# Servo motor with planetary gearbox

**Who needs it and why**
- Public postal operators are renewing parcel-sorting lines by tender. The unit turns belts and diverters that start, stop and position all day.
- Tenders ask for standard faces, and for motor and gearbox to be replaceable separately from stores.

**Ratings**
- Ratio 10:1; 600 rpm at the output, 6,000 rpm at the motor
- Lasting torque at standstill: 48.5 N m at the output
- Peaks: 85 N m in daily cycles, 145 N m in an emergency stop
- Side load: 3,000 N midway along the output shaft; pulleys up to 5 kg
- Backlash: 8 arcmin at most
- Position known at power-up over 350 output turns
- Belts run level, so nothing needs holding with the power off

**Faces it must fit**
- Machine: 70 mm pilot, 18 mm long; four M6 screws on an 85 mm circle. This face alone holds the unit.
- Output shaft: plain, 22 k6 x 36 mm, M8 centre thread
- Motor to gearbox, with the main sizes of IEC 60072's FF115: four M8 screws on a 115 mm circle, 95 mm pilot 3 mm high; plain 19 x 40 mm shaft
- Power and signals: M23 connectors, from a 400 V servo drive in a cabinet

**Size and mass**
- 410 mm long, 125 mm wide and 160 mm high at most, with the connectors facing rearward
- 10 kg at most

**Surroundings and service**
- 0 to 40 °C, dust and water jets (IP65), no fan
- Each cable can leave to the rear or to its own side, set by hand on site

**Making**
- 3,000 units a year
- The maker is a machine shop with its own casting and moulding. It can't cut internal teeth up to a shoulder, and it has no machine for honing gear flanks.

# The design

**What the brief comes down to**

At 97% efficiency, 48.5 N m at the output needs 48.5 / (10 x 0.97) = 5 N m from the motor, and 145 N m needs 15 N m. The flange takes the full output torque: 145 / 0.0425 / 4 = 850 N at each M6 screw. The motor overhangs. Even with all 8.87 kg placed 200 mm behind the flange, its weight bends the casing with only 17 N m, so the 3,000 N side load governs the output end.

**Ten to one in a 76 mm square**

1. *One planetary stage.* A sun of 12 teeth, three planets of 48 and a ring of 108 give 1 + 108/12 = 10. At module 0.6 the ring's roots lie on 65.8 mm, inside a 76 mm square case. A second stage would allow a stouter sun. But another carrier of about 30 mm would use most of the spare length, and it brings more planets, pins and bearings.

2. *A small sun is the price.* Its root diameter is 6.18 mm, so 15 N m twists it with 16 x 15,000 / (π x 6.18³) = 324 MPa. It is case-hardened 16MnCr5. A profile shift of 0.4 keeps 12 teeth clear of undercut, which needs about 0.3. The sun floats in a spline of the input hub and centres itself between the planets, so they share the load.

3. *Backlash.* The mesh clearances of 0.016 and 0.028 mm give 0.022 / 18 rad, or 4.2 arcmin, at the carrier. Needle play adds 1.5 and the spline 1.1: about 7 in all. Flanks this close must be honed after hardening, which goes to an outside gear shop.

4. *A ring open at both ends.* The teeth can't be cut up to a shoulder, so they are broached right through the gear housing. The output nose, with its bearing seat and pilot, is a separate piece, screwed in by M68 x 1.5 against a ground register. Output torque passes from ring to flange without loading that thread.

**A pulley pulling with 3,000 N**

5. *Tapered rollers on both sides of the planets.* Between bearing middles 46.5 mm apart, with the load 39.5 mm ahead, the front bearing carries 3,000 x 86 / 46.5 = 5,550 N. A 30 x 55 ball bearing, rated near 13 kN, would last (13/5.55)³ = 13 million turns, or 360 hours at 600 rpm. A 32006 tapered bearing fits the same diameters and carries well over twice as much; a 32005 stands at the rear. Their pressure centres lie closer together than their middles, so the true loads are somewhat higher.

6. *Preload by a ground spacer.* Each gearbox is measured, and its spacer is ground 0.03 mm thicker than the gap. This takes labour, but avoids holding a long chain of lengths to hundredths.

7. *Carrier and shaft in one 42CrMo4 forging.* At the root of the 22 mm shaft, 3,000 N x 18 mm bends with 52 MPa and 145 N m twists with 69 MPa.

**Five newton metres without a fan**

8. *Eight poles, twelve slots, a coil on each tooth.* Short winding heads save length. With a gap radius of 23.6 mm and a stack of 80 mm, 18 kPa of shear gives 2π x 0.0236² x 0.08 x 18,000 = 5 N m. Top speed means 400 Hz, hence sheets of 0.35 mm.

9. *Magnets on two sleeves.* The rows stand 7.5° apart, half the 15° cogging period of 8 poles and 12 slots. An aramid band holds the magnets; each pulls outward with 0.0117 x 0.0215 x 628² = 99 N at 6,000 rpm.

10. *Stator shrunk and pinned.* An aluminium housing sheds heat well but outgrows the steel: 11 x 10⁻⁶ x 80 x 100 = 0.088 mm when both are 100 K warmer, out of a 0.10 mm fit. A 4 mm pin therefore takes torque and thrust. The tie screws are waisted, so that they stretch as the housing grows.

11. *Position.* An absolute encoder counts 4,096 motor turns, or 409 at the output. Level belts need no brake.

**Joining two units that each have bearings**

12. *The shaft alone lines them up.* A close pilot would fight the shaft fit, so the adapter plate's recess is 0.2 mm loose. A slit hub and clamp ring grip the plain shaft; they need 15 / 0.0095 = 1,580 N of friction. A key would add play at every reversal. The hub bearing floats 0.3 mm each way, so the motor's front 6204 alone locates the shaft lengthwise.

13. *One plugged hole* in the adapter plate admits the key to the clamp screw. Motor and gearbox part there, with four M8 screws.

**Cables and sealing**

14. Bought M23 connectors swivel through 240°. Three phase leads of 1 mm² run in a loose bow round the encoder to a keyed plug on the winding's connection board. The earth lead ends on the rear shield; winding sensor and encoder have their own plugs. The bow lets the phase leads twist with the swivel.

15. Lip seals close the output, the hub and the motor shaft. O-rings close the motor housing's ends, the connector bases and the joint between the two gearbox housings; locking compound seals the nose's thread, and a flat gasket the encoder cover.

**How the pieces are made**

- Front and rear shields: A356 gravity die castings, heat-treated. They have 1 mm of stock on machined faces and mostly 1 to 2° of draft. The rear shield's bosses and ears end in its rear face, where risers feed them.
- Motor housing: sawn from a 6063 extrusion; stator bore and both registers turned in one chucking.
- Encoder cover: die-cast A380. Gasket: cut from FKM sheet.
- Laminations: stamped. Connection board: etched FR4. End insulators and caps: moulded. Rotor sleeves: sintered, so their outline is constant along the length.
- Gear housing and carrier: forged 42CrMo4, then machined. Nose, hub and clamp ring: turned from the same steel.
- Sun and planets: hobbed and case-hardened.
- Input housing: 6061, turned and milled. Adapter plate: 6061, milled.
- Motor shaft: C45, hardened under the seal and ground. Balancing rings: turned brass. Keeper and spacer: laser-cut, the spacer then ground.
- Bought: bearings, seals, encoder, connectors, magnets, wire, screws.

**Order of assembly**

1. Stack, line and wind the stator; solder its board; shrink it into the housing and pin it.
2. Build the rotor, and fit it to the front shield with its bearing and keeper.
3. Slide the housing over it, add the rear shield, and tighten the ties.
4. Fit encoder, connector bases, harnesses, heads and lids, then the cover.
5. Load the carrier with planets, pins and bearings. Screw the nose into the gear housing.
6. Insert carrier and sun, grind the spacer, grease, and close with the input housing.
7. Add output seal, clamp ring and adapter plate. Slide the gearbox onto the motor; tighten the clamp first, then the flange screws.

**Check against the brief**

- Ratio and speed: met, 10:1 and 6,000 / 10 = 600 rpm.
- 48.5 N m at standstill: not yet shown. The 5 N m rests on an assumed 18 kPa with nothing to spare, so field and winding heat must be worked out, then tested. As in any uncooled motor it falls with speed, to an estimated 38 N m at 300 rpm and 21 at 600.
- Daily peaks of 85 N m: the drive is limited to 95, which twists the sun with 324 x 95 / 145 = 212 MPa. Its fatigue at the tooth roots is to be worked out, tooth life to be tested.
- 145 N m: whether the motor gives 15 N m at 24.8 A is still to be calculated, with saturation and demagnetising; the strength of the sun and its teeth is to be tested, and this peak is kept for emergency stops.
- 3,000 N and 5 kg pulley: the shaft's root bears √(52² + 3 x 69²) = 130 MPa, against a yield point near 650 MPa; fatigue at that shoulder needs a sum, and bearing life is to be tested.
- Backlash: about 7 arcmin from nominal sizes, but the tolerances of pin and planet bore can add 0.008 / 18 rad, or 1.5, and pass the limit of 8. Pins and planets must be matched by size; to be measured.
- Position: met, 409 turns against 350.
- Machine, shaft, motor and M23 faces: met, with 70 x 18 mm pilot and M6 on 85 mm; 22 k6 x 36 mm and M8; M8 on 115 mm, 95 x 3 mm pilot and 19 x 40 mm shaft.
- Separate replacement: met; the clamp and four M8 screws part motor and gearbox.
- Size: met, 367 x 110 x 141 mm with caps on, within 410 x 125 x 160.
- Mass: met, 8.87 kg of 10.
- IP65 and 0 to 40 °C: to be tested. The coupling space has no seal of its own; it lies between the motor's and the gearbox's seals.
- Cable directions: met; the neighbouring connector may have to be turned aside first.
- 3,000 a year: the processes suit it, with honing outside.
- Clamp grip: to be tested.
- Rear shield: the pedestal's front corners and the bearing hub at its ribs are only just fed, so the first castings are to be sectioned there.

design.py (build123d, millimetres) builds the pieces and their assembly, and ends with product, the parts list, where each made piece names the folder of its shop programs. Its other words: bodies: what moves as one, the first standing still; joins: how the copies of a body hold; joints: a tree, each at 0 in the pose drawn; after: joints that move first; holds_by: the pair that keeps a setting, or hand, or load; stops: copies that meet at the end of a range; couples: gears, screws, belts and cables; cables: drawn only; order: each copy with the way it comes from, and how far; show: about six seconds of the product at work; stands: false if it is held, hung or bolted down; mounted: what a wall, door or bench holds; in_place: wound, tied or threaded where it sits; yearly: how many are made in a year; spec: the ratings, loads, sizes and flows of such a product; drives: what moves each axis; tools: tool points with their payload; tolerances: datums, sizes and fits that matter, by piece. Part 1 of 3:

FILE: design.py
"""Synchronous servo motor, 98 mm frame, with a 10:1 planetary gearbox.

Pieces on the shaft line are drawn along their own Z, which points to the output; their Y is up.
A turned profile is a list of (diameter, z) or (diameter, z, chamfer).
"""
from functools import cache
from math import acos, cos, degrees, hypot, pi, radians, sin, tan

from build123d import *


# ---------------------------------------------------------------- fits and threads
SLIP = 0.04  # off a spigot's diameter
REGISTER_PLAY = 0.07  # off the two spigots between housing and shields
SEAT = 0.01  # on a journal under a ball bearing, and on a k6 shaft end
TIGHT_SEAT = 0.024  # on a journal under a tapered roller bearing
PIN_GRIP = 0.02  # off the reamed hole of an m6 pin
TRACK = 0.08  # off a seal's track, so that the bearing passes over it without scoring it
BRASS_PRESS = 0.055  # under brass, which grows more when hot
LEAD_IN = 0.5
DRAFT, CORE_DRAFT, SKIN = 1, 2, 1  # castings: degrees outside and inside, machining stock
PITCH = {2.5: 0.45, 3: 0.5, 4: 0.7, 5: 0.8, 6: 1, 8: 1.25}
TAP_DRILL = {3: 2.5, 4: 3.3, 5: 4.2, 6: 5, 8: 6.8}
CLEARANCE = {2.5: 2.9, 3: 3.4, 4: 4.5, 5: 5.5, 6: 6.6, 8: 9}
CAP_HEAD = {2.5: (4.5, 2), 3: (5.5, 2.5), 4: (7, 3), 5: (8.5, 4), 6: (10, 5), 8: (13, 6)}  # ISO 4762: head, key
DRILL_POINT, RUN_OUT, FLAT_RUN_OUT = 140, 2, 1.5  # degrees; pitches drilled past a thread, by a pointed and a flat drill
CORD, GLAND_DEPTH, GLAND_WIDTH = 1.5, 1.2, 2  # O-rings
RELIEF_WIDTH, RELIEF_DEPTH = 1.5, 0.25  # grinding reliefs

# ---------------------------------------------------------------- motor, outside
FRAME, FLANGE_T, FLANGE_CORNER = 98, 10, 8  # IEC 60072 flange FF115
MOTOR_PCD, PILOT_D, PILOT_H = 115, 95, 3
CROWN, FLUTE_AT, FLUTE_R, EDGE_R = 170, 32, 13, 1.5
HOUSING_LEN, REAR_LEN, GASKET_GAP, COVER_LEN = 135, 46, 1.2, 11
REAR_FLANGE_T, REAR_PARTING = 5, 3
BARREL_D, EAR_AT, EAR_R = 91, 33, 5.6
PEDESTAL_W, PEDESTAL_TOP, PEDESTAL_LEN = 63, 46, 33
COVER_EDGE_R, COVER_EAR_T, COVER_LUG_W, COVER_LUG_T = 2.5, 5.3, 40, 6.3
WARNING_LABEL, LABEL_T, LABEL_X = (74, 30), 0.15, -68
RATING_LABEL = (84, 40)  # on the far side
EARTH_CLAMP, EARTH_CLAMP_H = 13, 6.2
EARTH_POINTS = [(0, 48.6, -7, 16, 7.1), (-21, 46.6, -10, 10, 9)]  # in the housing: x, y, z, spot face, thread depth

# ---------------------------------------------------------------- motor, inside
SPIGOT_D, SPIGOT_LEN, RECESS_DEPTH, ROOM_D, REAR_ROOM_D, CAST_WALL = 84, 4.5, 5, 79, 81, 3
VOID_D, VOID_AT = 7, (41.5, 25)
TIE_LEN, TIE_SINK, TIE_SINK_D, TIE_THREAD = 175, 13, 7.5, 8.1
TIE_WAIST = (3.5, 20 - TIE_LEN, -36)  # diameter, from, to: it stretches as the aluminium grows
FRONT_BEARING, REAR_BEARING = (20, 47, 14), (15, 35, 11)  # ISO 15: 6204 and 6202
MOTOR_SEAL, SEAL_RECESS_D = (20, 35, 7), 50  # DIN 3760
FRONT_BOSS_D, POCKET_W, REAR_BOSS_D, REAR_WALL_T, WAVE_GAP = 74, 6.5, 44, 3.5, 1.2
KEEPER_D, KEEPER_BORE, KEEPER_T, KEEPER_PCD = 70, 41, 2, 61
BOSS_D, RIB_T, M4_THREAD = 9, 3, 12
COVER_PCD, COVER_SEAT, COVER_SINK_D, COVER_BOSS_D, COVER_STOP_D, GASKET_T = 79, 3.5, 7.8, 12.5, 7.5, 1.5
PAD_TOP, PAD_D, PAD_PCD, PAD_THREAD = 27, 8, 50, 6.5
EARTH_PAD, EARTH_LUG_TURN = (28, 13), 35
WIRE_WAY_D, WIRE_WAY_FLOOR, CONNECTOR_THREAD, LEDGE_AT, LEDGE_W = 16, 21, 7.5, 34.5, 23

STATOR_D, STATOR_BORE, SHRINK, STATOR_SHOULDER_D = 80, 48, 0.1, 78.5
SLOTS, SHEET, SHEETS, STACK, STACK_FRONT = 12, 0.35, 228, 80, -50
STATOR_PIN_D, STATOR_PIN_LEN, STATOR_PIN_AT, NOTCH_W, NOTCH_AT = 4, 10, 38.2, 4.1, 38
POCKET_SHEETS = range(28, 42)  # their notches face the pin; the packets before and behind are turned, and close the pocket
TOOTH_W, TIP_AT, YOKE_AT, SLOT_MOUTH, SLOT_R = 6.4, 25.3, 34.8, 2.2, 0.5
PEG_D, PEG_HOLE, PEG_PCD, PEG_LEN = 1.8, 2.1, 74.8, 3
LINER_T, LINER_LIP_AT, WEDGE_T, WEDGE_W, WEDGE_PROUD = 0.2, 24.3, 0.25, 5.6, 1
INSULATOR_T, INSULATOR_H, INSULATOR_D, INSULATOR_WALL_D, CHEEK_H = 3, 11, 77, 72, 5.5
COIL_FROM, COIL_TO, COIL_GAP, TAIL_D, TAIL_AT, TAIL_PITCH = 25.8, 34.3, 1.3, 0.5, 34, 5
BOARD_D, BOARD_BORE, BOARD_T, TAIL_HOLE, HEADER_HOLE, SENSOR_HOLE = 76, 38, 1.6, 0.8, 1.3, 3.6
SOCKET_R, HEADER_ANGLE, HEADER_PITCH, HEADER_PIN_D, SENSOR_ANGLE, SENSOR_D, SENSOR_LEN = 28, 298, 5, 1.1, 255, 2.4, 6.7
PHASE_PLUG, SENSOR_PLUG, PLUG_LEN = (5.5, 14), (5, 3.2), 14  # outward, round the axis; along it
SOCKET_H, SOCKET_DEPTH, SOCKET_WALL, PLUG_ROOM = 18, 7, 1.25, 1.2

POLES, SKEW, BED_AT, SLEEVE_D, BAND_T = 8, 7.5, 19.7, 43.2, 0.25
MAGNET_W, MAGNET_T, MAGNET_CROWN = 14, 3.5, 12
CORE_SEAT_D, RING_SEAT_D, RING_D, RING_T, NECK_D = 27, 25, 44, 5, 20
KEY_W, KEY_LEN, KEY_SINK = 6, 70, 3.5  # DIN 6885 A
MOTOR_SHAFT_D, MOTOR_SHAFT_LEN, MOTOR_SHAFT_THREAD = 19, 40, 16  # IEC 60072, DIN 332 M6
TAPER_D, TAPER_LEN, TAPER_THREAD = 9, 10, 8  # 1:10
ENCODER_D, ENCODER_LEN, ENCODER_SPRING_T, ENCODER_SHAFT_D, ENCODER_SHAFT_LEN = 36, 25, 0.4, 12, 19
PLUG_AT, PLUG_PITCH = (-11, 17, -13), 1.25

# ---------------------------------------------------------------- M23 connectors
CONNECTOR_PITCH, CONNECTOR_Z = 35, -19
BASE_W, BASE_H, BASE_HOLES, BASE_SEAT, BASE_POCKET_R = 27, 7, 19.8, 3.8, 2.9
HEAD_W, HEAD_LOW, HEAD_TOP, HEAD_BACK, HEAD_NOSE, NOSE_D = 29, 9.5, 40, 14.5, 23, 27
BARREL_H, THREAD_D, THREAD_LEN, SWIVEL = 24, 23, 20, 240
SKIRT_D, LID_TOP, LID_R, LID_SCREW_AT, LID_SCREW_SEAT = 26, 37, 12.5, (5.5, 10.5), 37.4
SWIVEL_D, SWIVEL_LEN, SWIVEL_COLLAR_D, SWIVEL_COLLAR_T, LID_THREAD = 20, 8, 22, 3, 9.5
PASSAGE_D, INSERT_D, INSERT_LEN, CONTACT_LEN = 16, 19, 14, 26
CAP_D, CAP_LEN, CAP_RIM_D, CAP_RIM_T, CAP_WALL = 26.4, 22.5, 28.6, 2, 1.6

# ---------------------------------------------------------------- gearbox, outside
PLATE_W, PLATE_T, PLATE_EDGE = 110, 26, 1
PLUG_Z, PLUG_THREAD, PLUG_HEAD, PLUG_SINK = 14, (16, 1.5), (21, 3), 21.6  # DIN 908 M16 x 1.5
CASE_W, CASE_FLUTE_AT, CASE_FLUTE_R, INPUT_D, INPUT_LEN = 76, 24.5, 5.5, 87, 26
CASE_PCD, CASE_ANGLE, POCKET_R, POCKET_DEPTH = 75, 29, 5.2, 7
GEAR_LEN, GEAR_CONE_D, GEAR_FLANGE_D, GEAR_FLANGE_T, GEAR_PCD = 48, 90.5, 97, 7, 85
NOSE_PILOT_D, NOSE_PILOT_LEN = 69.98, 18  # 70 g6
COLLAR_D, COLLAR_PROUD, OUTPUT_D, OUTPUT_LEN, OUTPUT_THREAD = 28, 2, 22, 36, 19  # DIN 332 M8
OUTPUT_SEAL = (28, 38, 7)  # DIN 3760

# ---------------------------------------------------------------- gearbox, inside
MODULE, PRESSURE_ANGLE, SHIFT, SUN_TOPPING = 0.6, 20, 0.4, 0.06
SUN_TEETH, PLANET_TEETH, PLANETS = 12, 48, 3
THINNING, RING_THINNING, SPLINE_PLAY, NEEDLE_PLAY = 0.008, 0.02, 0.012, 0.008  # together 7 arcmin at the output
LEAD_RELIEF = 0.015  # off the sun's flanks at the motor end of the mesh, against its own twist
PLATE_BORE, PLATE_RECESS, PLATE_SINK, PLATE_THREAD = 54, 3.5, 9, 17
PLATE_RECESS_D = PILOT_D + 0.2  # loose on the motor's pilot: the shaft alone lines the two units up
INPUT_SPIGOT, CASE_SPIGOT_D, CASE_SPIGOT_LEN, CASE_SCREW_LEN, CASE_THREAD = 4, 67, 6, 30, 14
NOSE_THREAD, NOSE_FROM, NOSE_SEAT_Z, THREAD_RELIEF, CHEEK_ROOM_D = (68, 1.5), 33, 43, 2.3, 62
HUB_BEARING, HUB_SEAL, HUB_SHOULDER_D, HUB_FLOAT = (25, 42, 9), (25, 42, 7), 39, 0.3  # ISO 15: 61905
REAR_TAPER, FRONT_TAPER, CAGE_PROUD, CAGE_ROOM = (25, 47, 15, 11.5), (30, 55, 17, 13), 1.5, 3  # ISO 355: 32005 and 32006
SPACER_D, SPACER_BORE, SPACER_T, SPACER_Z = 46.7, 40, 3.5, 15
PRELOAD = 0.03  # each spacer is ground so much thicker than the gap that is measured in its gearbox
CLAMP_D, CLAMP_BORE, CLAMP_LEN, CLAMP_OFFSET, CLAMP_SEAT, CLAMP_SINK_D, SLIT = 46, 22, 14, 15.5, 7, 10.5, 1.5
BALANCE_D, BALANCE_R, BALANCE_ANGLES = 6.5, 17, (46, 90)
SOCKET_D = MOTOR_SHAFT_D + 0.03  # F7, for the k6 shaft end
HUB_TAIL, HUB_COLLAR_D, HUB_COLLAR_T, HUB_NOSE_D, HUB_LEN = 3, 29, 2.5, 17, 51
DISC_D, DISC_T, DISC_SPREAD = 14, 1.6, 0.1  # DIN 470: it goes in domed, and spreads as it is pressed flat
SPLINE_D, SPLINE_BORE, SPLINE_LEN, PIP_D, PIP_LEN, SUN_PLAY = 8.4, 6.9, 13.5, 4, 1, 0.5
SUN_RELIEF_D, SUN_RELIEF = 12, 1.7
CARRIER_D, CARRIER_BORE, REAR_CHEEK, WINDOW, WINDOW_W, WINDOW_R = 61, 19, 5.5, 18.2, 35, 4.2
PIN_D, PIN_LEN, PIN_MOUTH_D, VENT_D, PLANET_FACE = 10, 28, 10.5, 4, 17.2
NEEDLE_D, NEEDLES, CAGE_LEN = 1.5, 12, 15.7  # DIN 5405: K10 x 13 x 16
WASHER_D, WASHER_T, WASHER_SINK, WASHER_SINK_D = 24, 1, 0.6, 24.5  # DIN 5405: AS1024
CIRCLIPS = {20: (19, 1.2, 2.6, 4), 22: (21, 1.2, 2.8, 4.2), 25: (23.9, 1.2, 3, 4.4)}  # DIN 471: groove, thickness, back, lug

# ---------------------------------------------------------------- stations along the shaft line, from the motor flange
AXIS_HEIGHT = PLATE_W / 2
HOUSING_X = -FLANGE_T
REAR_X = HOUSING_X - HOUSING_LEN
COVER_X = REAR_X - REAR_LEN - GASKET_GAP
STACK_REAR = STACK_FRONT - STACK
SHEET_PITCH = STACK / SHEETS  # with the bonding varnish
STATOR_PIN_X = STACK_FRONT - SHEET_PITCH * (POCKET_SHEETS.start + POCKET_SHEETS.stop) / 2
BOARD_X = STACK_REAR - INSULATOR_H
FRONT_SHOULDER = -MOTOR_SEAL[2] - 3
KEEPER_X = FRONT_SHOULDER - FRONT_BEARING[2]
HEAD_ROOM_Z = STACK_FRONT + INSULATOR_H + 2 - HOUSING_X
REAR_SHOULDER = REAR_X - RECESS_DEPTH
REAR_FLOOR = -RECESS_DEPTH - REAR_BEARING[2] - WAVE_GAP
ENCODER_X = REAR_X - PAD_TOP
CONNECTOR_X = REAR_X + CONNECTOR_Z
GEAR_X = PLATE_T + INPUT_LEN
NOSE_Z = GEAR_LEN + NOSE_PILOT_LEN
CLAMP_X = PLUG_Z - CLAMP_LEN / 2
HUB_X = CLAMP_X - HUB_TAIL
SPACER_X = PLATE_T + SPACER_Z
HUB_BEARING_X = SPACER_X - HUB_FLOAT - HUB_BEARING[2]
SOCKET_FLOOR_X = MOTOR_SHAFT_LEN + 0.8
SPLINE_X = SOCKET_FLOOR_X + 0.3 + DISC_T
SUN_X = SPLINE_X + SUN_PLAY
CARRIER_X = SPACER_X + SPACER_T + REAR_TAPER[2]
WINDOW_X = CARRIER_X + REAR_CHEEK
SUN_LEN = WINDOW_X + WINDOW + SUN_RELIEF - SUN_PLAY - SUN_X
CUP_Z = NOSE_Z - OUTPUT_SEAL[2] - 1 - CAGE_ROOM
CARRIER_LEN = GEAR_X + CUP_Z - FRONT_TAPER[2] - CARRIER_X
COLLAR_Z = GEAR_X + NOSE_Z + COLLAR_PROUD - CARRIER_X
RING_Z = WINDOW_X - GEAR_X
RING_END = RING_Z + WINDOW
RING_TEETH = SUN_TEETH + 2 * PLANET_TEETH
RATIO = 1 + RING_TEETH // SUN_TEETH
ORBIT = MODULE * (SUN_TEETH + PLANET_TEETH) / 2
SUN_D = MODULE * (SUN_TEETH + 2 + 2 * SHIFT) - 2 * SUN_TOPPING
PLANET_D = MODULE * (PLANET_TEETH + 2 - 2 * SHIFT)
PLANET_BORE = PIN_D + SEAT + 2 * NEEDLE_D + NEEDLE_PLAY
RING_BORE = MODULE * (RING_TEETH - 2 - 2 * SHIFT)
ROTOR_D = 2 * (BED_AT + MAGNET_T)


def polar(radius, angle):
    return radius * cos(radians(angle)), radius * sin(radians(angle))


def bolt_circle(diameter, count, start=0):
    return [polar(diameter / 2, start + k * 360 / count) for k in range(count)]


def corners(x, y):
    return [(x, y), (-x, y), (-x, -y), (x, -y)]


# ---------------------------------------------------------------- hole patterns
MOTOR_BOLTS = bolt_circle(MOTOR_PCD, 4, 45)
TIES = corners(EAR_AT, EAR_AT)
VOIDS = [(x, y) for x, y in corners(*VOID_AT) + corners(*VOID_AT[::-1]) if x > 0 or y < FLUTE_AT]  # none under the bonding screw
KEEPER_SCREWS = bolt_circle(KEEPER_PCD, 4)
COVER_SCREWS = bolt_circle(COVER_PCD, 4)
ENCODER_PADS = bolt_circle(PAD_PCD, 3, 90)
PEGS = bolt_circle(PEG_PCD, 3)
CONNECTORS = [-CONNECTOR_PITCH / 2, CONNECTOR_PITCH / 2]
BASE_SCREWS = corners(BASE_HOLES / 2, BASE_HOLES / 2)
CASE_SCREWS = bolt_circle(CASE_PCD, 4, CASE_ANGLE)
PLATE_SCREWS = bolt_circle(CASE_PCD, 4, -CASE_ANGLE)
GEAR_BOLTS = bolt_circle(GEAR_PCD, 4, 45)
BALANCE_HOLES = [polar(BALANCE_R, angle) for angle in BALANCE_ANGLES]
PLANET_ANGLES = [90 + k * 360 / PLANETS for k in range(PLANETS)]
PLANET_PINS = [polar(ORBIT, angle) for angle in PLANET_ANGLES]
TOOTH_ANGLES = [k * 360 / SLOTS for k in range(SLOTS)]
COIL_TAILS = [[tuple(Vector(TAIL_AT, side * TAIL_PITCH / 2).rotate(Axis.Z, angle))[:2] for side in (-1, 1)] for angle in TOOTH_ANGLES]
HEADER_PINS = [(0, side * HEADER_PITCH) for side in (1, 0, -1)]  # U, V, W
HEADER_PADS = [tuple(Vector(SOCKET_R, y).rotate(Axis.Z, HEADER_ANGLE))[:2] for x, y in HEADER_PINS]
SENSOR_AT = polar(SOCKET_R, SENSOR_ANGLE)
LID_SCREWS = [(LID_SCREW_AT[0], side * LID_SCREW_AT[1]) for side in (-1, 1)]
POWER_CONTACTS = [polar(5, angle) for angle in (200, 270, 340)] + [(0, 0.8)]  # U, V, W, earth
AUXILIARY_CONTACTS = [polar(6.2, angle) for angle in (30, 70, 110, 150)]  # sensor, and two kept for a brake
ENCODER_CONTACTS = bolt_circle(12, 10, 18)
POWER_LEAD_D, SENSOR_LEAD_D, ENCODER_LEAD_D = 1.8, 1, 0.9
PHASE_LANES, EARTH_LANE, SENSOR_LANES = [(0, 1.7), (0, -1.7), (0, -5.1)], (0, 5.1), [(-3.5, 0.5), (-3.5, -3.4)]
ENCODER_LANES = [(k % 2 * 2 - 1, k - 3.5) for k in range(8)]

# ---------------------------------------------------------------- turned profiles, rear to front
GLAND_D, FRONT_GLAND_D = SPIGOT_D + 2 * GLAND_DEPTH, FRONT_BOSS_D + 2 * GLAND_DEPTH
HOUSING_SPIGOT = [(SPIGOT_D - REGISTER_PLAY, -HOUSING_LEN - SPIGOT_LEN, 0.7), (SPIGOT_D - REGISTER_PLAY, -HOUSING_LEN)]
HOUSING_BORE = [
    (STATOR_D, -HOUSING_LEN - SPIGOT_LEN, -LEAD_IN), (STATOR_D, STACK_FRONT - HOUSING_X), (STATOR_SHOULDER_D, STACK_FRONT - HOUSING_X), (STATOR_SHOULDER_D, HEAD_ROOM_Z),
    (FRONT_BOSS_D, HEAD_ROOM_Z), (FRONT_BOSS_D, -GLAND_WIDTH, 0.3), (FRONT_GLAND_D, -GLAND_WIDTH), (FRONT_GLAND_D, 0, -0.3)]
FRONT_BOSS = [(FRONT_BOSS_D - REGISTER_PLAY, KEEPER_X, 1), (FRONT_BOSS_D - REGISTER_PLAY, HOUSING_X)]
FRONT_BORE = [
    (FRONT_BEARING[1], KEEPER_X, -LEAD_IN), (FRONT_BEARING[1], FRONT_SHOULDER), (KEEPER_BORE, FRONT_SHOULDER), (KEEPER_BORE, FRONT_SHOULDER + 1.5),
    (MOTOR_SEAL[1] - 4, FRONT_SHOULDER + 1.5), (MOTOR_SEAL[1] - 4, -MOTOR_SEAL[2]), (MOTOR_SEAL[1], -MOTOR_SEAL[2]), (MOTOR_SEAL[1], 0, LEAD_IN),
    (SEAL_RECESS_D, 0), (SEAL_RECESS_D, PILOT_H, -LEAD_IN)]
FRONT_PILOT = [(PILOT_D, 0), (PILOT_D, PILOT_H, 0.7)]
REAR_BORE = [
    (REAR_BEARING[1] - 7, REAR_FLOOR - REAR_WALL_T - 1), (REAR_BEARING[1] - 7, REAR_FLOOR), (REAR_BEARING[1], REAR_FLOOR), (REAR_BEARING[1], -RECESS_DEPTH, LEAD_IN),
    (SPIGOT_D, -RECESS_DEPTH), (SPIGOT_D, -GLAND_WIDTH, 0.3), (GLAND_D, -GLAND_WIDTH), (GLAND_D, 0, -0.3)]
SHAFT_OUTSIDE = [
    (TAPER_D - TAPER_LEN / 10, ENCODER_X - TAPER_LEN, 0.3), (TAPER_D, ENCODER_X), (TAPER_D, REAR_SHOULDER - REAR_BEARING[2] - 1),
    (REAR_BEARING[0] + SEAT, REAR_SHOULDER - REAR_BEARING[2] - 1, 0.7), (REAR_BEARING[0] + SEAT, REAR_SHOULDER), (NECK_D, REAR_SHOULDER, 0.3), (NECK_D, STACK_REAR - RING_T - 1),
    (RING_SEAT_D + BRASS_PRESS, STACK_REAR - RING_T - 1, 0.7), (RING_SEAT_D + BRASS_PRESS, STACK_REAR), (CORE_SEAT_D - 0.1, STACK_REAR, 0.3), (CORE_SEAT_D - 0.1, STACK_FRONT, 0.3),
    (RING_SEAT_D + BRASS_PRESS, STACK_FRONT), (RING_SEAT_D + BRASS_PRESS, KEEPER_X, LEAD_IN), (FRONT_BEARING[0] + SEAT, KEEPER_X), (FRONT_BEARING[0] + SEAT, FRONT_SHOULDER),
    (MOTOR_SEAL[0] - TRACK, FRONT_SHOULDER + 1), (MOTOR_SEAL[0] - TRACK, -1.5), (MOTOR_SHAFT_D + SEAT, 0), (MOTOR_SHAFT_D + SEAT, MOTOR_SHAFT_LEN, 0.8)]
SHAFT_GROOVES = [  # diameter, from, to
    (REAR_BEARING[0] - 2 * RELIEF_DEPTH, REAR_SHOULDER - RELIEF_WIDTH, REAR_SHOULDER),
    (FRONT_BEARING[0] - 2 * RELIEF_DEPTH, KEEPER_X, KEEPER_X + RELIEF_WIDTH),
    (CIRCLIPS[20][0], FRONT_SHOULDER, FRONT_SHOULDER + CIRCLIPS[20][1] + 0.1)]
RING_OUTSIDE = [(RING_D, 0, LEAD_IN), (RING_D, RING_T, LEAD_IN)]
RING_INSIDE = [(RING_SEAT_D, 0, -LEAD_IN), (RING_SEAT_D, RING_T, -LEAD_IN)]
CLAMP_OUTSIDE = [(CLAMP_D, 0, LEAD_IN), (CLAMP_D, CLAMP_LEN, LEAD_IN)]
CLAMP_INSIDE = [(CLAMP_BORE, 0, -LEAD_IN), (CLAMP_BORE, CLAMP_LEN, -LEAD_IN)]
HUB_STEP_Z, HUB_BEARING_Z, SOCKET_DEPTH_Z, SPLINE_Z = (x - HUB_X for x in (CLAMP_X + CLAMP_LEN, HUB_BEARING_X, SOCKET_FLOOR_X, SPLINE_X))
HUB_COLLAR_Z = HUB_BEARING_Z + HUB_BEARING[2]
HUB_OUTSIDE = [
    (CLAMP_BORE - SLIP, 0, 0.3), (CLAMP_BORE - SLIP, HUB_STEP_Z), (HUB_SEAL[0] - TRACK, HUB_STEP_Z, 0.7), (HUB_SEAL[0] - TRACK, HUB_BEARING_Z - 1), (HUB_BEARING[0] + SEAT, HUB_BEARING_Z),
    (HUB_BEARING[0] + SEAT, HUB_COLLAR_Z), (HUB_COLLAR_D, HUB_COLLAR_Z), (HUB_COLLAR_D, HUB_COLLAR_Z + HUB_COLLAR_T, 0.3), (HUB_NOSE_D, HUB_COLLAR_Z + HUB_COLLAR_T), (HUB_NOSE_D, HUB_LEN, LEAD_IN)]
HUB_SOCKET = [(SOCKET_D, 0, -0.3), (SOCKET_D, SOCKET_DEPTH_Z), (DISC_D, SOCKET_DEPTH_Z, 0.3), (DISC_D, SPLINE_Z)]
HUB_SPLINE_BORE = [(SPLINE_BORE, SPLINE_Z), (SPLINE_BORE, HUB_LEN, -1)]
HUB_GROOVES = [(CIRCLIPS[size][0], z - CIRCLIPS[size][1] - 0.1, z) for size, z in ((CLAMP_BORE, HUB_TAIL), (HUB_BEARING[0], HUB_BEARING_Z))]
SUN_OUTSIDE = [  # only the turned-down end enters the hub, so the sun can't go in the wrong way round
    (PIP_D, 0, 0.3), (PIP_D, PIP_LEN), (SPLINE_D, PIP_LEN, LEAD_IN), (SPLINE_D, SPLINE_LEN), (SUN_D, SPLINE_LEN + 1),
    (SUN_D, SUN_LEN - PIP_LEN, LEAD_IN), (PIP_D, SUN_LEN - PIP_LEN), (PIP_D, SUN_LEN, 0.3)]
PLANET_OUTSIDE = [(PLANET_D, 0, 0.3), (PLANET_D, PLANET_FACE, 0.3)]
PLANET_INSIDE = [  # a recess in each face keeps a thrust washer on centre
    (WASHER_SINK_D, 0), (WASHER_SINK_D, WASHER_SINK), (PLANET_BORE, WASHER_SINK, 0.3),
    (PLANET_BORE, PLANET_FACE - WASHER_SINK, 0.3), (WASHER_SINK_D, PLANET_FACE - WASHER_SINK), (WASHER_SINK_D, PLANET_FACE)]
JOURNAL_Z = 0.5 - REAR_TAPER[2]
CARRIER_OUTSIDE = [
    (REAR_TAPER[0] + TIGHT_SEAT, JOURNAL_Z, 0.7), (REAR_TAPER[0] + TIGHT_SEAT, 0), (CARRIER_D, 0, LEAD_IN), (CARRIER_D, CARRIER_LEN, LEAD_IN),
    (FRONT_TAPER[0] + TIGHT_SEAT, CARRIER_LEN), (FRONT_TAPER[0] + TIGHT_SEAT, CARRIER_LEN + FRONT_TAPER[2], LEAD_IN), (COLLAR_D, CARRIER_LEN + FRONT_TAPER[2]), (COLLAR_D, COLLAR_Z, 0.8),
    (OUTPUT_D + SEAT, COLLAR_Z, 0.5), (OUTPUT_D + SEAT, COLLAR_Z + OUTPUT_LEN, 0.8)]
CARRIER_INSIDE = [(CARRIER_BORE, JOURNAL_Z, -LEAD_IN), (CARRIER_BORE, REAR_CHEEK + 1)]
CARRIER_GROOVES = [(REAR_TAPER[0] - 2 * RELIEF_DEPTH, -RELIEF_WIDTH, 0), (FRONT_TAPER[0] - 2 * RELIEF_DEPTH, CARRIER_LEN, CARRIER_LEN + RELIEF_WIDTH)]
PIN_HOLE = [
    (PIN_MOUTH_D, 0), (PIN_MOUTH_D, 0.4), (PIN_D - PIN_GRIP, 0.5), (PIN_D - PIN_GRIP, PIN_LEN + 0.5), (PIN_D - 0.2, PIN_LEN + 0.5), (PIN_D - 0.2, PIN_LEN + 1),
    (VENT_D, PIN_LEN + 1), (VENT_D, CARRIER_LEN)]
INPUT_OUTSIDE = [
    (PLATE_BORE - SLIP, -INPUT_SPIGOT, LEAD_IN), (PLATE_BORE - SLIP, 0), (INPUT_D, 0), (INPUT_D, INPUT_LEN),
    (CASE_SPIGOT_D + SEAT, INPUT_LEN), (CASE_SPIGOT_D + SEAT, INPUT_LEN + CASE_SPIGOT_LEN, 0.7)]
HUB_SEAL_Z, HUB_SHOULDER_Z = HUB_SEAL[2] - INPUT_SPIGOT, HUB_BEARING_X - HUB_FLOAT - PLATE_T
INPUT_INSIDE = [
    (HUB_SEAL[1], -INPUT_SPIGOT, -LEAD_IN), (HUB_SEAL[1], HUB_SEAL_Z), (HUB_SHOULDER_D, HUB_SEAL_Z), (HUB_SHOULDER_D, HUB_SHOULDER_Z), (HUB_BEARING[1], HUB_SHOULDER_Z),
    (HUB_BEARING[1], SPACER_Z, 0.3), (REAR_TAPER[1], SPACER_Z), (REAR_TAPER[1], INPUT_LEN + CASE_SPIGOT_LEN, -LEAD_IN)]
INPUT_GLAND = (CASE_SPIGOT_D - 2 * GLAND_DEPTH, INPUT_LEN + 1.5, INPUT_LEN + 1.5 + GLAND_WIDTH)
GEAR_FLANGE_Z = GEAR_LEN - GEAR_FLANGE_T
GEAR_OUTSIDE = [(INPUT_D, 0), (GEAR_CONE_D, GEAR_FLANGE_Z), (GEAR_FLANGE_D, GEAR_FLANGE_Z), (GEAR_FLANGE_D, GEAR_LEN, LEAD_IN)]
NOSE_REGISTER_D, CUP_SEAT_D, CHEEK_ROOM_Z = NOSE_PILOT_D + 0.01, FRONT_TAPER[1] - 0.04, CUP_Z - FRONT_TAPER[2] + 1
GEAR_INSIDE = [  # wider than the teeth's roots before and behind them, so that the broach passes right through
    (CASE_SPIGOT_D, 0, -0.7), (CASE_SPIGOT_D, RING_Z - 1.5), (RING_BORE, RING_Z), (RING_BORE, RING_END), (NOSE_THREAD[0], RING_END),
    (NOSE_THREAD[0], NOSE_SEAT_Z), (NOSE_REGISTER_D, NOSE_SEAT_Z), (NOSE_REGISTER_D, GEAR_LEN, -0.3)]
GEAR_RELIEF = (NOSE_THREAD[0] + 0.3, RING_END, RING_END + THREAD_RELIEF)
NOSE_OUTSIDE = [(NOSE_THREAD[0], NOSE_FROM, 1), (NOSE_THREAD[0], NOSE_SEAT_Z), (NOSE_PILOT_D, NOSE_SEAT_Z, 0.3), (NOSE_PILOT_D, NOSE_Z, 1)]
NOSE_INSIDE = [
    (CHEEK_ROOM_D, NOSE_FROM, -0.3), (CHEEK_ROOM_D, CHEEK_ROOM_Z), (CUP_SEAT_D, CHEEK_ROOM_Z, 0.7), (CUP_SEAT_D, CUP_Z), (FRONT_TAPER[1] - 6, CUP_Z), (FRONT_TAPER[1] - 6, CUP_Z + CAGE_ROOM),
    (OUTPUT_SEAL[1] - 4, CUP_Z + CAGE_ROOM), (OUTPUT_SEAL[1] - 4, NOSE_Z - OUTPUT_SEAL[2]), (OUTPUT_SEAL[1], NOSE_Z - OUTPUT_SEAL[2]), (OUTPUT_SEAL[1], NOSE_Z, -LEAD_IN)]
NOSE_RELIEF = (NOSE_THREAD[0] - THREAD_RELIEF, NOSE_SEAT_Z - THREAD_RELIEF, NOSE_SEAT_Z)
NOSE_UNDERCUT = (NOSE_PILOT_D - 1, GEAR_LEN, GEAR_LEN + 1.5)
PLATE_INSIDE = [(PLATE_RECESS_D, 0, -LEAD_IN), (PLATE_RECESS_D, PLATE_RECESS), (PLATE_BORE, PLATE_RECESS), (PLATE_BORE, PLATE_T, -LEAD_IN)]


# ================================================================ sketches and cutters that several pieces share
def chamfered(profile):
    """The profile's points with its chamfers worked in. At an end, a negative chamfer opens a bore's mouth."""
    points = []
    for k, (d, z, *rest) in enumerate(profile):
        if not rest:
            points.append((d, z))
            continue
        for j in (k - 1, k + 1):
            if 0 <= j < len(profile):
                dd, dz = profile[j][0] - d, profile[j][1] - z
                share = abs(rest[0]) / hypot(dd / 2, dz)
                points.append((d + dd * share, z + dz * share))
            else:
                points.append((d - 2 * rest[0], z))
    return points


def half_section(profile, closed_at=0):
    """The area between a turned profile and the diameter closed_at."""
    points = chamfered(profile)
    points += [(closed_at, z) for d, z in (points[-1], points[0]) if d != closed_at]
    with BuildSketch() as section:
        with BuildLine():
            Polyline(*[(d / 2, z) for d, z in points], close=True)
        make_face()
    return Plane.XZ * section.sketch


def groove(diameter, start, end, closed_at):
    return half_section([(diameter, start), (diameter, end)], closed_at)


@cache
def tapped_hole(d, depth, mouth=None, flat=False):
    """A countersunk blind thread that goes down from z = 0; the drill runs deeper than the tap."""
    mouth, core, drilled = mouth or d + 0.6, TAP_DRILL[d], depth + (FLAT_RUN_OUT if flat else RUN_OUT) * PITCH[d]
    point = 0 if flat else core / 2 / tan(radians(DRILL_POINT / 2))
    with BuildPart() as hole:
        revolve(half_section([(0, -drilled - point), (core, -drilled), (core, -depth), (d, -depth), (d, (d - mouth) / 2), (mouth, 0), (mouth, 0.3)]), Axis.Z)
    return hole.part


def drafted(sketch, height, angle, edge=0):
    """Bodies or cores of a casting that stand on z = 0 and narrow upward, their top edges rounded."""
    bodies = []
    for outline in sketch.faces():
        with BuildPart() as body:
            extrude(outline, height, dir=(0, 0, 1))
            draft([face for face in body.faces() if abs(face.normal_at().Z) < 0.5], Plane.XY, angle)
            if edge:
                fillet(body.edges().group_by(Axis.Z)[-1], edge)
        bodies.append(body.part.solid())
    return Part(bodies)


def facing_rear(z):
    """A plane on a face that looks away from the output; its Y is turned over."""
    return Plane((0, 0, z), (1, 0, 0), (0, 0, -1))


def from_rear(points, z):
    return [facing_rear(z).location * Location((x, -y)) for x, y in points]


def from_above(x, y, z):
    return Plane((x, y, z), (1, 0, 0), (0, 1, 0)).location


@cache
def motor_section():
    """Four crowned faces, with a flute at each corner for the key of the flange screws."""
    with BuildSketch() as section:
        Rectangle(FRAME + 2, FRAME + 2)
        for centre in bolt_circle(2 * CROWN - FRAME, 4):
            with Locations(centre):
                Circle(CROWN, mode=Mode.INTERSECT)
        with Locations(corners(FLUTE_AT + FRAME / 2, FLUTE_AT + FRAME / 2)):
            with Locations((0, 0)):
                RectangleRounded(FRAME, FRAME, FLUTE_R, mode=Mode.SUBTRACT)
    with BuildSketch() as rounded:
        add(section.sketch)
        offset(amount=-EDGE_R, kind=Kind.INTERSECTION)
        offset(amount=EDGE_R, kind=Kind.ARC)
    return rounded.sketch


def barrel_section():
    """The round rear end with its four ears."""
    with BuildSketch() as section:
        Circle(BARREL_D / 2)
        RectangleRounded(2 * (EAR_AT + EAR_R), 2 * (EAR_AT + EAR_R), EAR_R)
        fillet([v for v in section.vertices() if abs(hypot(v.X, v.Y) - BARREL_D / 2) < 0.01 and abs(v.Y) > 1], 2)
    return section.sketch


def case_flutes():
    """The corner flutes of the gearbox, which clear the heads of its mounting bolts."""
    with BuildSketch() as flutes:
        with Locations(corners(CASE_FLUTE_AT + CASE_W / 4, CASE_FLUTE_AT + CASE_W / 4)):
            RectangleRounded(CASE_W / 2, CASE_W / 2, CASE_FLUTE_R)
    return flutes.sketch


def flank(teeth, shift, backlash, low, high):
    """(radius, half the tooth's angle) at four heights of an involute flank."""
    base = MODULE * teeth / 2 * cos(radians(PRESSURE_ANGLE))
    involute = lambda angle: tan(angle) - angle
    half = (pi / 2 + 2 * shift * tan(radians(PRESSURE_ANGLE)) - backlash / MODULE) / teeth + involute(radians(PRESSURE_ANGLE))
    low = max(low, base)
    return [(r, degrees(half - involute(acos(base / r)))) for r in (low + (high - low) * share for share in (0, 0.2, 0.55, 1))]


def gear_outline(teeth, shift, backlash, low, high, start=0):
    """A toothed disc between the radii low and high, with a tooth on the angle start."""
    points, step = flank(teeth, shift, backlash, low, high), 360 / teeth
    with BuildSketch() as outline:
        with BuildLine():
            for centre in (start + k * step for k in range(teeth)):
                for side in (-1, 1):
                    Spline([polar(r, centre + side * half) for r, half in points])
                    if points[0][0] > low:
                        Line(polar(low, centre + side * points[0][1]), polar(points[0][0], centre + side * points[0][1]))
                RadiusArc(polar(high, centre - points[-1][1]), polar(high, centre + points[-1][1]), -high)
                RadiusArc(polar(low, centre + points[0][1]), polar(low, centre + step - points[0][1]), -low)
        make_face()
    return outline.sketch


def wheel_outline(teeth, shift):
    # The flanks are honed after hardening; the sun's lead relief is too fine to draw
    pitch = MODULE * teeth / 2
    return gear_outline(teeth, shift, THINNING, pitch + MODULE * (shift - 1.25), pitch + MODULE * (shift + 1) + 0.05)


RING_GAPS = (RING_TEETH, -SHIFT, -RING_THINNING, RING_BORE / 2 - 0.1, RING_BORE / 2 + 2.25 * MODULE)
SPLINE_GAPS = (SUN_TEETH, SHIFT, THINNING - SPLINE_PLAY, SPLINE_BORE / 2 - 0.05, SPLINE_D / 2 + 0.1)


def slot_outline(inset=0.0):
    """One stator slot, between the teeth at 0 and 30 degrees."""
    side, tip, yoke = TOOTH_W / 2 + inset, TIP_AT + inset, YOKE_AT - inset
    middle = 180 / SLOTS
    half = [(tip, tip * tan(radians(middle))), (tip, side), (yoke, side), (yoke, yoke * tan(radians(middle)))]
    other = [tuple(Vector(u, -v).rotate(Axis.Z, 2 * middle))[:2] for u, v in half[2:0:-1]]
    with BuildSketch() as slot:
        Polygon(*half, *other, align=None)
        fillet([v for v in slot.vertices() if abs(v.Y - v.X * tan(radians(middle))) > 0.1], SLOT_R - inset)
    return slot.sketch


def slot_mouth(inset=0.0, start=TIP_AT - 3):
    """The slot's opening to the bore, outward from the radius start."""
    with BuildSketch() as mouth:
        with PolarLocations(start, 1, 180 / SLOTS):
            Rectangle(5, SLOT_MOUTH - 2 * inset, align=(Align.MIN, Align.CENTER))
    return mouth.sketch


def rim_notch():
    with BuildSketch() as notch:
        with Locations((0, -NOTCH_AT)):
            RectangleRounded(NOTCH_W, STATOR_D / 2 + 0.7 - NOTCH_AT, 0.3, align=(Align.CENTER, Align.MAX))
    return notch.sketch


# ================================================================ motor: housing
def housing_section(bore):
    with BuildSketch() as section:
        add(motor_section())
        Circle(bore / 2, mode=Mode.SUBTRACT)
        with Locations(TIES):
            Circle(CLEARANCE[4] / 2, mode=Mode.SUBTRACT)
        with Locations(VOIDS):  # voids even out the extrusion's wall
            Circle(VOID_D / 2, mode=Mode.SUBTRACT)
    return section.sketch


def make_motor_housing():
    with BuildPart() as housing:
        extrude(housing_section(FRONT_BOSS_D - 1), -HOUSING_LEN)
        revolve(half_section(HOUSING_SPIGOT), Axis.Z)
        revolve(half_section(HOUSING_BORE), Axis.Z, mode=Mode.SUBTRACT)
        for x, y, z, spot_face, depth in EARTH_POINTS:
            with Locations(from_above(x, y, z)):
                Cylinder(spot_face / 2, 4, align=(Align.CENTER, Align.CENTER, Align.MIN), mode=Mode.SUBTRACT)
                add(tapped_hole(5, depth), mode=Mode.SUBTRACT)
        with Locations(from_above(0, -STATOR_PIN_AT, STATOR_PIN_X - HOUSING_X)):  # for the stator's pin
            Cylinder((STATOR_PIN_D - PIN_GRIP) / 2, FRAME / 2, align=(Align.CENTER, Align.CENTER, Align.MAX), mode=Mode.SUBTRACT)
        with Locations(from_above(0, -FRAME / 2, STATOR_PIN_X - HOUSING_X)):
            Cone(STATOR_PIN_D / 2 + 0.3, 0, STATOR_PIN_D / 2 + 0.3, align=(Align.CENTER, Align.CENTER, Align.MIN), mode=Mode.SUBTRACT)
    return housing.part


@cache
def front_shield_casting():
    """As it leaves the die, which parts behind the flange. The bearing boss stands inside the housing"""
    slope = 2 * tan(radians(CORE_DRAFT))
    with BuildSketch() as flange:
        RectangleRounded(FRAME, FRAME, FLANGE_CORNER)
    with BuildSketch() as pockets:  # between the keeper's screws
        Circle(KEEPER_PCD / 2 + POCKET_W / 2)
        Circle(KEEPER_PCD / 2 - POCKET_W / 2, mode=Mode.SUBTRACT)
        with PolarLocations(KEEPER_PCD / 2, 4):
            Rectangle(2 * POCKET_W, BOSS_D, mode=Mode.SUBTRACT)
        fillet(pockets.vertices(), 2.5)
    seat, seal, boss = FRONT_BEARING[1] - 2 * SKIN, MOTOR_SEAL[1] - 2 * SKIN, FRONT_BOSS_D + 2 * SKIN
    with BuildPart() as casting:
        add(Pos(0, 0, HOUSING_X - SKIN) * drafted(flange.sketch, FLANGE_T + 2 * SKIN, DRAFT))
        revolve(half_section([(boss, KEEPER_X - SKIN), (boss + slope * FRONT_BEARING[2], HOUSING_X - SKIN)]), Axis.Z)
        revolve(half_section([(PILOT_D + 2 * SKIN, SKIN), (PILOT_D + 2 * SKIN - slope * PILOT_H, PILOT_H + SKIN)]), Axis.Z)
        revolve(half_section([
            (seat, KEEPER_X - SKIN), (seat - slope * FRONT_BEARING[2], FRONT_SHOULDER - SKIN),
            (seal - 4, FRONT_SHOULDER - SKIN), (seal - 4 - slope * 4, SKIN - MOTOR_SEAL[2]), (seal - slope * MOTOR_SEAL[2], SKIN - MOTOR_SEAL[2]), (seal, SKIN),
            (SEAL_RECESS_D - 2 * SKIN - slope * PILOT_H, SKIN), (SEAL_RECESS_D - 2 * SKIN, PILOT_H + SKIN)]), Axis.Z, mode=Mode.SUBTRACT)
        add(Pos(0, 0, KEEPER_X - SKIN) * drafted(pockets.sketch, SKIN - KEEPER_X - 4, CORE_DRAFT, 1.5), mode=Mode.SUBTRACT)
    return casting.part


def make_front_shield():
    with BuildPart() as shield:
        add(front_shield_casting())
        split(bisect_by=Plane.XY.offset(KEEPER_X), keep=Keep.TOP)
        split(bisect_by=Plane.XY.offset(PILOT_H), keep=Keep.BOTTOM)
        for step in (FRONT_BOSS, FRONT_PILOT):
            revolve(half_section(step, 2 * FRAME), Axis.Z, mode=Mode.SUBTRACT)
        revolve(half_section(FRONT_BORE), Axis.Z, mode=Mode.SUBTRACT)
        with Locations(MOTOR_BOLTS):
            Hole(CLEARANCE[8] / 2, FLANGE_T)
        with Locations(from_rear(TIES, HOUSING_X)):
            add(tapped_hole(4, TIE_THREAD, flat=True), mode=Mode.SUBTRACT)
        with Locations(from_rear(KEEPER_SCREWS, KEEPER_X)):
            add(tapped_hole(4, M4_THREAD), mode=Mode.SUBTRACT)
    return shield.part


def wire_way_cores():
    """A slide carries these two pins, which open the pedestal to the encoder's room; the plugs pass through them"""
    depth = PEDESTAL_TOP - WIRE_WAY_FLOOR
    with BuildPart() as cores:
        with Locations([from_above(x, WIRE_WAY_FLOOR, CONNECTOR_Z) for x in CONNECTORS]):
            Cone(WIRE_WAY_D / 2 - depth * tan(radians(CORE_DRAFT)), WIRE_WAY_D / 2 + 3 * tan(radians(CORE_DRAFT)), depth + 3, align=(Align.CENTER, Align.CENTER, Align.MIN))
    return cores.part


@cache
def rear_shield_casting():
    """As it leaves the die, which parts at the bead of the flange."""
    slope = 2 * tan(radians(CORE_DRAFT))
    wall = REAR_FLOOR - REAR_WALL_T
    with BuildSketch() as pedestal:
        RectangleRounded(PEDESTAL_W, PEDESTAL_TOP + 1.5 * SKIN, 1, align=(Align.CENTER, Align.MAX))
    with BuildSketch() as front_room:  # between four ribs
        Circle(ROOM_D / 2 + 1)
        Circle(REAR_BOSS_D / 2, mode=Mode.SUBTRACT)
        Rectangle(2 * ROOM_D, RIB_T, mode=Mode.SUBTRACT)
        Rectangle(RIB_T, 2 * ROOM_D, mode=Mode.SUBTRACT)
        fillet(front_room.vertices(), 2.5)
    with BuildSketch() as rear_room:  # with the bosses of the cover screws
        Circle(REAR_ROOM_D / 2)
        with Locations(COVER_SCREWS):
            Circle(COVER_BOSS_D / 2, mode=Mode.SUBTRACT)
        fillet(rear_room.vertices(), 2.5)
    with BuildSketch() as ledge:  # keeps the holes of the inner connector screws blind
        with Locations((0, -LEDGE_AT)):
            RectangleRounded(LEDGE_W, REAR_ROOM_D / 2 + 1.5 - LEDGE_AT, 2, align=(Align.CENTER, Align.MAX))
    with BuildSketch() as windows:  # through them the stator's two plugs are pushed in from behind
        for angle, plug in ((HEADER_ANGLE, PHASE_PLUG), (SENSOR_ANGLE, SENSOR_PLUG)):
            with PolarLocations(SOCKET_R, 1, -angle):
                RectangleRounded(plug[0] + 2 * PLUG_ROOM, plug[1] + 2 * PLUG_ROOM, 1.5)
    seat, recess = REAR_BEARING[1] - 2 * SKIN, SPIGOT_D - 2 * SKIN
    with BuildPart() as casting:
        add(Pos(0, 0, -REAR_PARTING) * drafted(motor_section(), REAR_PARTING + SKIN, DRAFT))
        add(facing_rear(-REAR_PARTING) * drafted(motor_section(), REAR_FLANGE_T - REAR_PARTING, 25))
        add(facing_rear(-REAR_PARTING) * drafted(barrel_section(), REAR_LEN - REAR_PARTING + SKIN, 0.7))
        add(facing_rear(-REAR_PARTING) * drafted(pedestal.sketch, PEDESTAL_LEN - REAR_PARTING, 0.7))
        add(Pos(0, 0, -REAR_LEN - SKIN) * drafted(rear_room.sketch, REAR_LEN + SKIN + wall, 1.5, 1.5), mode=Mode.SUBTRACT)
        add(facing_rear(REAR_FLOOR) * drafted(ledge.sketch, PEDESTAL_LEN + REAR_FLOOR - 0.5, CORE_DRAFT))
        with Locations(from_rear(ENCODER_PADS + [EARTH_PAD], wall)):
            Cone(PAD_D / 2 + 0.3, PAD_D / 2, PAD_TOP + wall + SKIN, align=(Align.CENTER, Align.CENTER, Align.MIN))
        add(facing_rear(SKIN - RECESS_DEPTH) * drafted(front_room.sketch, SKIN - RECESS_DEPTH - REAR_FLOOR, CORE_DRAFT, 1.5), mode=Mode.SUBTRACT)
        add(Location((0, 0, wall), (0, 0, 180)) * drafted(ledge.sketch, -RECESS_DEPTH - 0.5 - wall, CORE_DRAFT))
        revolve(half_section([
            (seat - 7 - slope * 4, wall), (seat - 7, REAR_FLOOR + SKIN), (seat - slope * 12, REAR_FLOOR + SKIN), (seat, SKIN - RECESS_DEPTH),
            (recess - slope * RECESS_DEPTH, SKIN - RECESS_DEPTH), (recess, SKIN)]), Axis.Z, mode=Mode.SUBTRACT)
        add(wire_way_cores(), mode=Mode.SUBTRACT)
        add(facing_rear(REAR_FLOOR + 0.5) * drafted(windows.sketch, REAR_WALL_T + 1, CORE_DRAFT), mode=Mode.SUBTRACT)
    return casting.part

def make_rear_shield():
    with BuildPart() as shield:
        add(rear_shield_casting())
        split(bisect_by=Plane.XY, keep=Keep.BOTTOM)
        split(bisect_by=Plane.XY.offset(-REAR_LEN), keep=Keep.TOP)
        revolve(half_section(REAR_BORE), Axis.Z, mode=Mode.SUBTRACT)
        with Locations(from_rear(ENCODER_PADS + [EARTH_PAD], -PAD_TOP)):
            Cylinder(PAD_D / 2 + 0.5, 1, align=(Align.CENTER, Align.CENTER, Align.MIN), mode=Mode.SUBTRACT)
        with Locations(from_rear(ENCODER_PADS, -PAD_TOP)):
            add(tapped_hole(3, PAD_THREAD), mode=Mode.SUBTRACT)
        with Locations(from_rear([EARTH_PAD], -PAD_TOP)):
            add(tapped_hole(3, PAD_THREAD), mode=Mode.SUBTRACT)
        with Locations(from_rear(COVER_SCREWS, -REAR_LEN)):
            add(tapped_hole(4, M4_THREAD - 2), mode=Mode.SUBTRACT)
        with Locations(from_rear(TIES, -REAR_LEN)):
            CounterBoreHole(CLEARANCE[4] / 2, TIE_SINK_D / 2, TIE_SINK, REAR_LEN)
        with Locations((0, PEDESTAL_TOP, -REAR_FLANGE_T)):
            Box(FRAME, 10, REAR_LEN, align=(Align.CENTER, Align.MIN, Align.MAX), mode=Mode.SUBTRACT)
        for x in CONNECTORS:
            with Locations(from_above(x, PEDESTAL_TOP, CONNECTOR_Z)):
                with Locations(BASE_SCREWS):
                    add(tapped_hole(3, CONNECTOR_THREAD), mode=Mode.SUBTRACT)
    return shield.part


def make_encoder_cover():
    with BuildSketch() as dome:
        Circle(BARREL_D / 2)
    with BuildSketch() as ears:
        RectangleRounded(2 * (EAR_AT + EAR_R) - 1, 2 * (EAR_AT + EAR_R) - 1, EAR_R - 0.5)
    with BuildSketch() as lug:
        with Locations((0, -PEDESTAL_TOP / 2)):
            RectangleRounded(COVER_LUG_W, PEDESTAL_TOP, 1.5)
    with BuildSketch() as room:
        Circle(REAR_ROOM_D / 2)
        with Locations(COVER_SCREWS):
            Circle(COVER_BOSS_D / 2, mode=Mode.SUBTRACT)
        fillet([v for v in room.vertices() if hypot(v.X, v.Y) > COVER_PCD / 2], 2.5)
    with BuildPart() as cover:
        with Locations(facing_rear(0)):
            add(drafted(dome.sketch, COVER_LEN, 1.5, COVER_EDGE_R))
            add(drafted(ears.sketch, COVER_EAR_T, 3, 1.5))
            add(drafted(lug.sketch, COVER_LUG_T, CORE_DRAFT, 0.8))
            add(drafted(room.sketch, COVER_LEN - CAST_WALL, 3, 1.8), mode=Mode.SUBTRACT)
        with Locations(COVER_SCREWS):  # the screws draw these stops onto the shield, which sets the gasket's squeeze
            Cone(COVER_STOP_D / 2, COVER_STOP_D / 2 - 0.1, GASKET_GAP, align=(Align.CENTER, Align.CENTER, Align.MIN))
            add(cover_screw_hole(), mode=Mode.SUBTRACT)
        with Locations(TIES):  # pegs centre the cover in the sinks of the tie screws
            Cone(TIE_SINK_D / 2 - 0.3, TIE_SINK_D / 2 - 0.7, GASKET_GAP + 2.5, align=(Align.CENTER, Align.CENTER, Align.MIN))
    return cover.part


def cover_screw_hole():
    with BuildPart() as hole:
        revolve(half_section([(COVER_SINK_D + 0.5, -COVER_LEN), (COVER_SINK_D - 0.2, -COVER_SEAT), (CLEARANCE[4] + 0.3, -COVER_SEAT), (CLEARANCE[4], 0), (CLEARANCE[4] + 0.2, GASKET_GAP)]), Axis.Z)
    return hole.part


def gasket_outline():
    with BuildSketch() as outline:
        add(barrel_section())
        offset(amount=-0.5)
        with BuildSketch(mode=Mode.SUBTRACT):
            Circle(REAR_ROOM_D / 2 - 0.5)
            with Locations(COVER_SCREWS):
                Circle(COVER_BOSS_D / 2, mode=Mode.SUBTRACT)
        with Locations(COVER_SCREWS):
            Circle(COVER_STOP_D / 2 + 0.15, mode=Mode.SUBTRACT)
        with Locations(TIES):
            Circle(TIE_SINK_D / 2 - 0.2, mode=Mode.SUBTRACT)
    return outline.sketch


def make_cover_gasket():
    with BuildPart() as gasket:
        extrude(gasket_outline(), GASKET_T)
    return gasket.part


def make_bearing_keeper():
    with BuildPart() as keeper:
        with BuildSketch():
            Circle(KEEPER_D / 2)
            Circle(KEEPER_BORE / 2, mode=Mode.SUBTRACT)
            with Locations(KEEPER_SCREWS):
                Circle(CLEARANCE[4] / 2, mode=Mode.SUBTRACT)
        extrude(amount=KEEPER_T)
    return keeper.part


# ================================================================ motor: stator
def make_stator_lamination():
    slot, mouth, notch = slot_outline(), slot_mouth(), rim_notch()
    with BuildPart() as lamination:
        with BuildSketch():
            Circle((STATOR_D + SHRINK) / 2)
            Circle(STATOR_BORE / 2, mode=Mode.SUBTRACT)
            with PolarLocations(0, SLOTS):
                add(slot, mode=Mode.SUBTRACT)
                add(mouth, mode=Mode.SUBTRACT)
            with Locations(PEGS):
                Circle(PEG_HOLE / 2, mode=Mode.SUBTRACT)
            add(notch, mode=Mode.SUBTRACT)
        extrude(amount=SHEET)
    return lamination.part


def make_slot_liner():
    """Its two lips are folded into the slot's mouth, and cover the tooth tips."""
    outer, inner, lips, mouth = slot_outline(), slot_outline(LINER_T), slot_mouth(0, LINER_LIP_AT), slot_mouth(LINER_T)
    with BuildPart() as liner:
        with BuildSketch():
            add([outer, lips])
            add([inner, mouth], mode=Mode.SUBTRACT)
        extrude(amount=STACK + 2 * INSULATOR_T)
    return liner.part


def make_slot_wedge():
    """Two folded channels, back to back: the web parts the slot's two phases, and the inner wings shut its mouth over the liner."""
    outer, inner = slot_outline(LINER_T), slot_outline(LINER_T + WEDGE_T)
    with BuildPart() as wedge:
        with BuildSketch():
            add(outer)
            add(inner, mode=Mode.SUBTRACT)
            with PolarLocations((TIP_AT + YOKE_AT) / 2, 1, 180 / SLOTS):
                Rectangle(STATOR_D, WEDGE_W, mode=Mode.INTERSECT)
                Rectangle(STATOR_D, 2 * WEDGE_T)
            add(outer, mode=Mode.INTERSECT)
        extrude(amount=STACK + 2 * (INSULATOR_T + WEDGE_PROUD))
    return wedge.part


def make_end_insulator():
    slot, mouth = slot_outline(-0.1), slot_mouth(-0.1)
    with BuildPart() as insulator:
        with BuildSketch():
            Circle(INSULATOR_D / 2)
            Circle(STATOR_BORE / 2 + 0.1, mode=Mode.SUBTRACT)
            with PolarLocations(0, SLOTS):
                add(slot, mode=Mode.SUBTRACT)
                add(mouth, mode=Mode.SUBTRACT)
        extrude(amount=INSULATOR_T)
        rim, lean = INSULATOR_WALL_D, 2 * (INSULATOR_H - INSULATOR_T) * tan(radians(DRAFT))
        revolve(half_section([(rim + 4, INSULATOR_T), (rim + 4 - lean, INSULATOR_H), (rim + lean, INSULATOR_H), (rim, INSULATOR_T + 0.5)], rim), Axis.Z)
        with BuildSketch(Plane.XY.offset(INSULATOR_T)):  # a cheek on each tooth keeps its coil out of the bore
            with PolarLocations(TIP_AT - 0.6, SLOTS):
                Rectangle(0.96, 8)
        extrude(amount=CHEEK_H, taper=DRAFT)
        with Locations(PEGS):
            Cone(PEG_D / 2 - 0.1, PEG_D / 2, PEG_LEN, align=(Align.CENTER, Align.CENTER, Align.MAX))
    return insulator.part


def make_coil():
    """142 turns round one tooth; both ends rise to the connection board. The turns are one solid"""
    core_w, core_len = TOOTH_W + 2 * LINER_T, STACK + 2 * INSULATOR_T
    with BuildPart() as coil:
        for radius in (COIL_FROM, COIL_TO):
            build = radius * tan(pi / SLOTS) - COIL_GAP / 2 - core_w / 2
            with BuildSketch(Plane.YZ.offset(radius)):
                RectangleRounded(core_w + 2 * build, core_len + 2 * build, build + 0.8)
        loft()
        Box(2 * STATOR_D, core_w, core_len, mode=Mode.SUBTRACT)
        with Locations([(TAIL_AT, side * TAIL_PITCH / 2, -core_len / 2 - 1) for side in (-1, 1)]):
            Cylinder(TAIL_D / 2, INSULATOR_H - INSULATOR_T + BOARD_T, align=(Align.CENTER, Align.CENTER, Align.MAX))
    return coil.part


def make_connection_board():
    with BuildPart() as board:
        with BuildSketch():
            Circle(BOARD_D / 2)
            Circle(BOARD_BORE / 2, mode=Mode.SUBTRACT)
            for points, d in ((sum(COIL_TAILS, []), TAIL_HOLE), (HEADER_PADS, HEADER_HOLE), ([SENSOR_AT], SENSOR_HOLE)):
                with Locations(points):
                    Circle(d / 2, mode=Mode.SUBTRACT)
        extrude(amount=BOARD_T)
    return board.part


def plug_section(size, wider=0.0):
    """Two cut corners key a plug."""
    with BuildSketch() as section:
        Rectangle(size[0] + wider, size[1] + wider)
        chamfer(section.vertices().group_by(Axis.X)[-1], 1)
    return section.sketch


def plug_socket(size):
    """It stands on the board's rear face, z = 0, and reaches the rear shield's wall."""
    mouth = Plane.XY.offset(-SOCKET_H) * plug_section(size, -SLIP)
    with BuildPart() as socket:
        Box(size[0] + 2 * SOCKET_WALL, size[1] + 2 * SOCKET_WALL, SOCKET_H, align=(Align.CENTER, Align.CENTER, Align.MAX))
        extrude(mouth, SOCKET_DEPTH, dir=(0, 0, 1), mode=Mode.SUBTRACT)
    return socket.part


def make_stator_plug(size):
    section = plug_section(size)
    with BuildPart() as plug:
        extrude(section, PLUG_LEN, dir=(0, 0, -1))
        chamfer(plug.faces().sort_by(Axis.Z)[-1].edges(), 0.3)
    return plug.part


def make_phase_header():
    socket = plug_socket(PHASE_PLUG)
    with BuildPart() as header:
        add(socket)
        with Locations(HEADER_PINS):
            Cylinder(HEADER_PIN_D / 2, BOARD_T + 1, align=(Align.CENTER, Align.CENTER, Align.MIN))
    return header.part
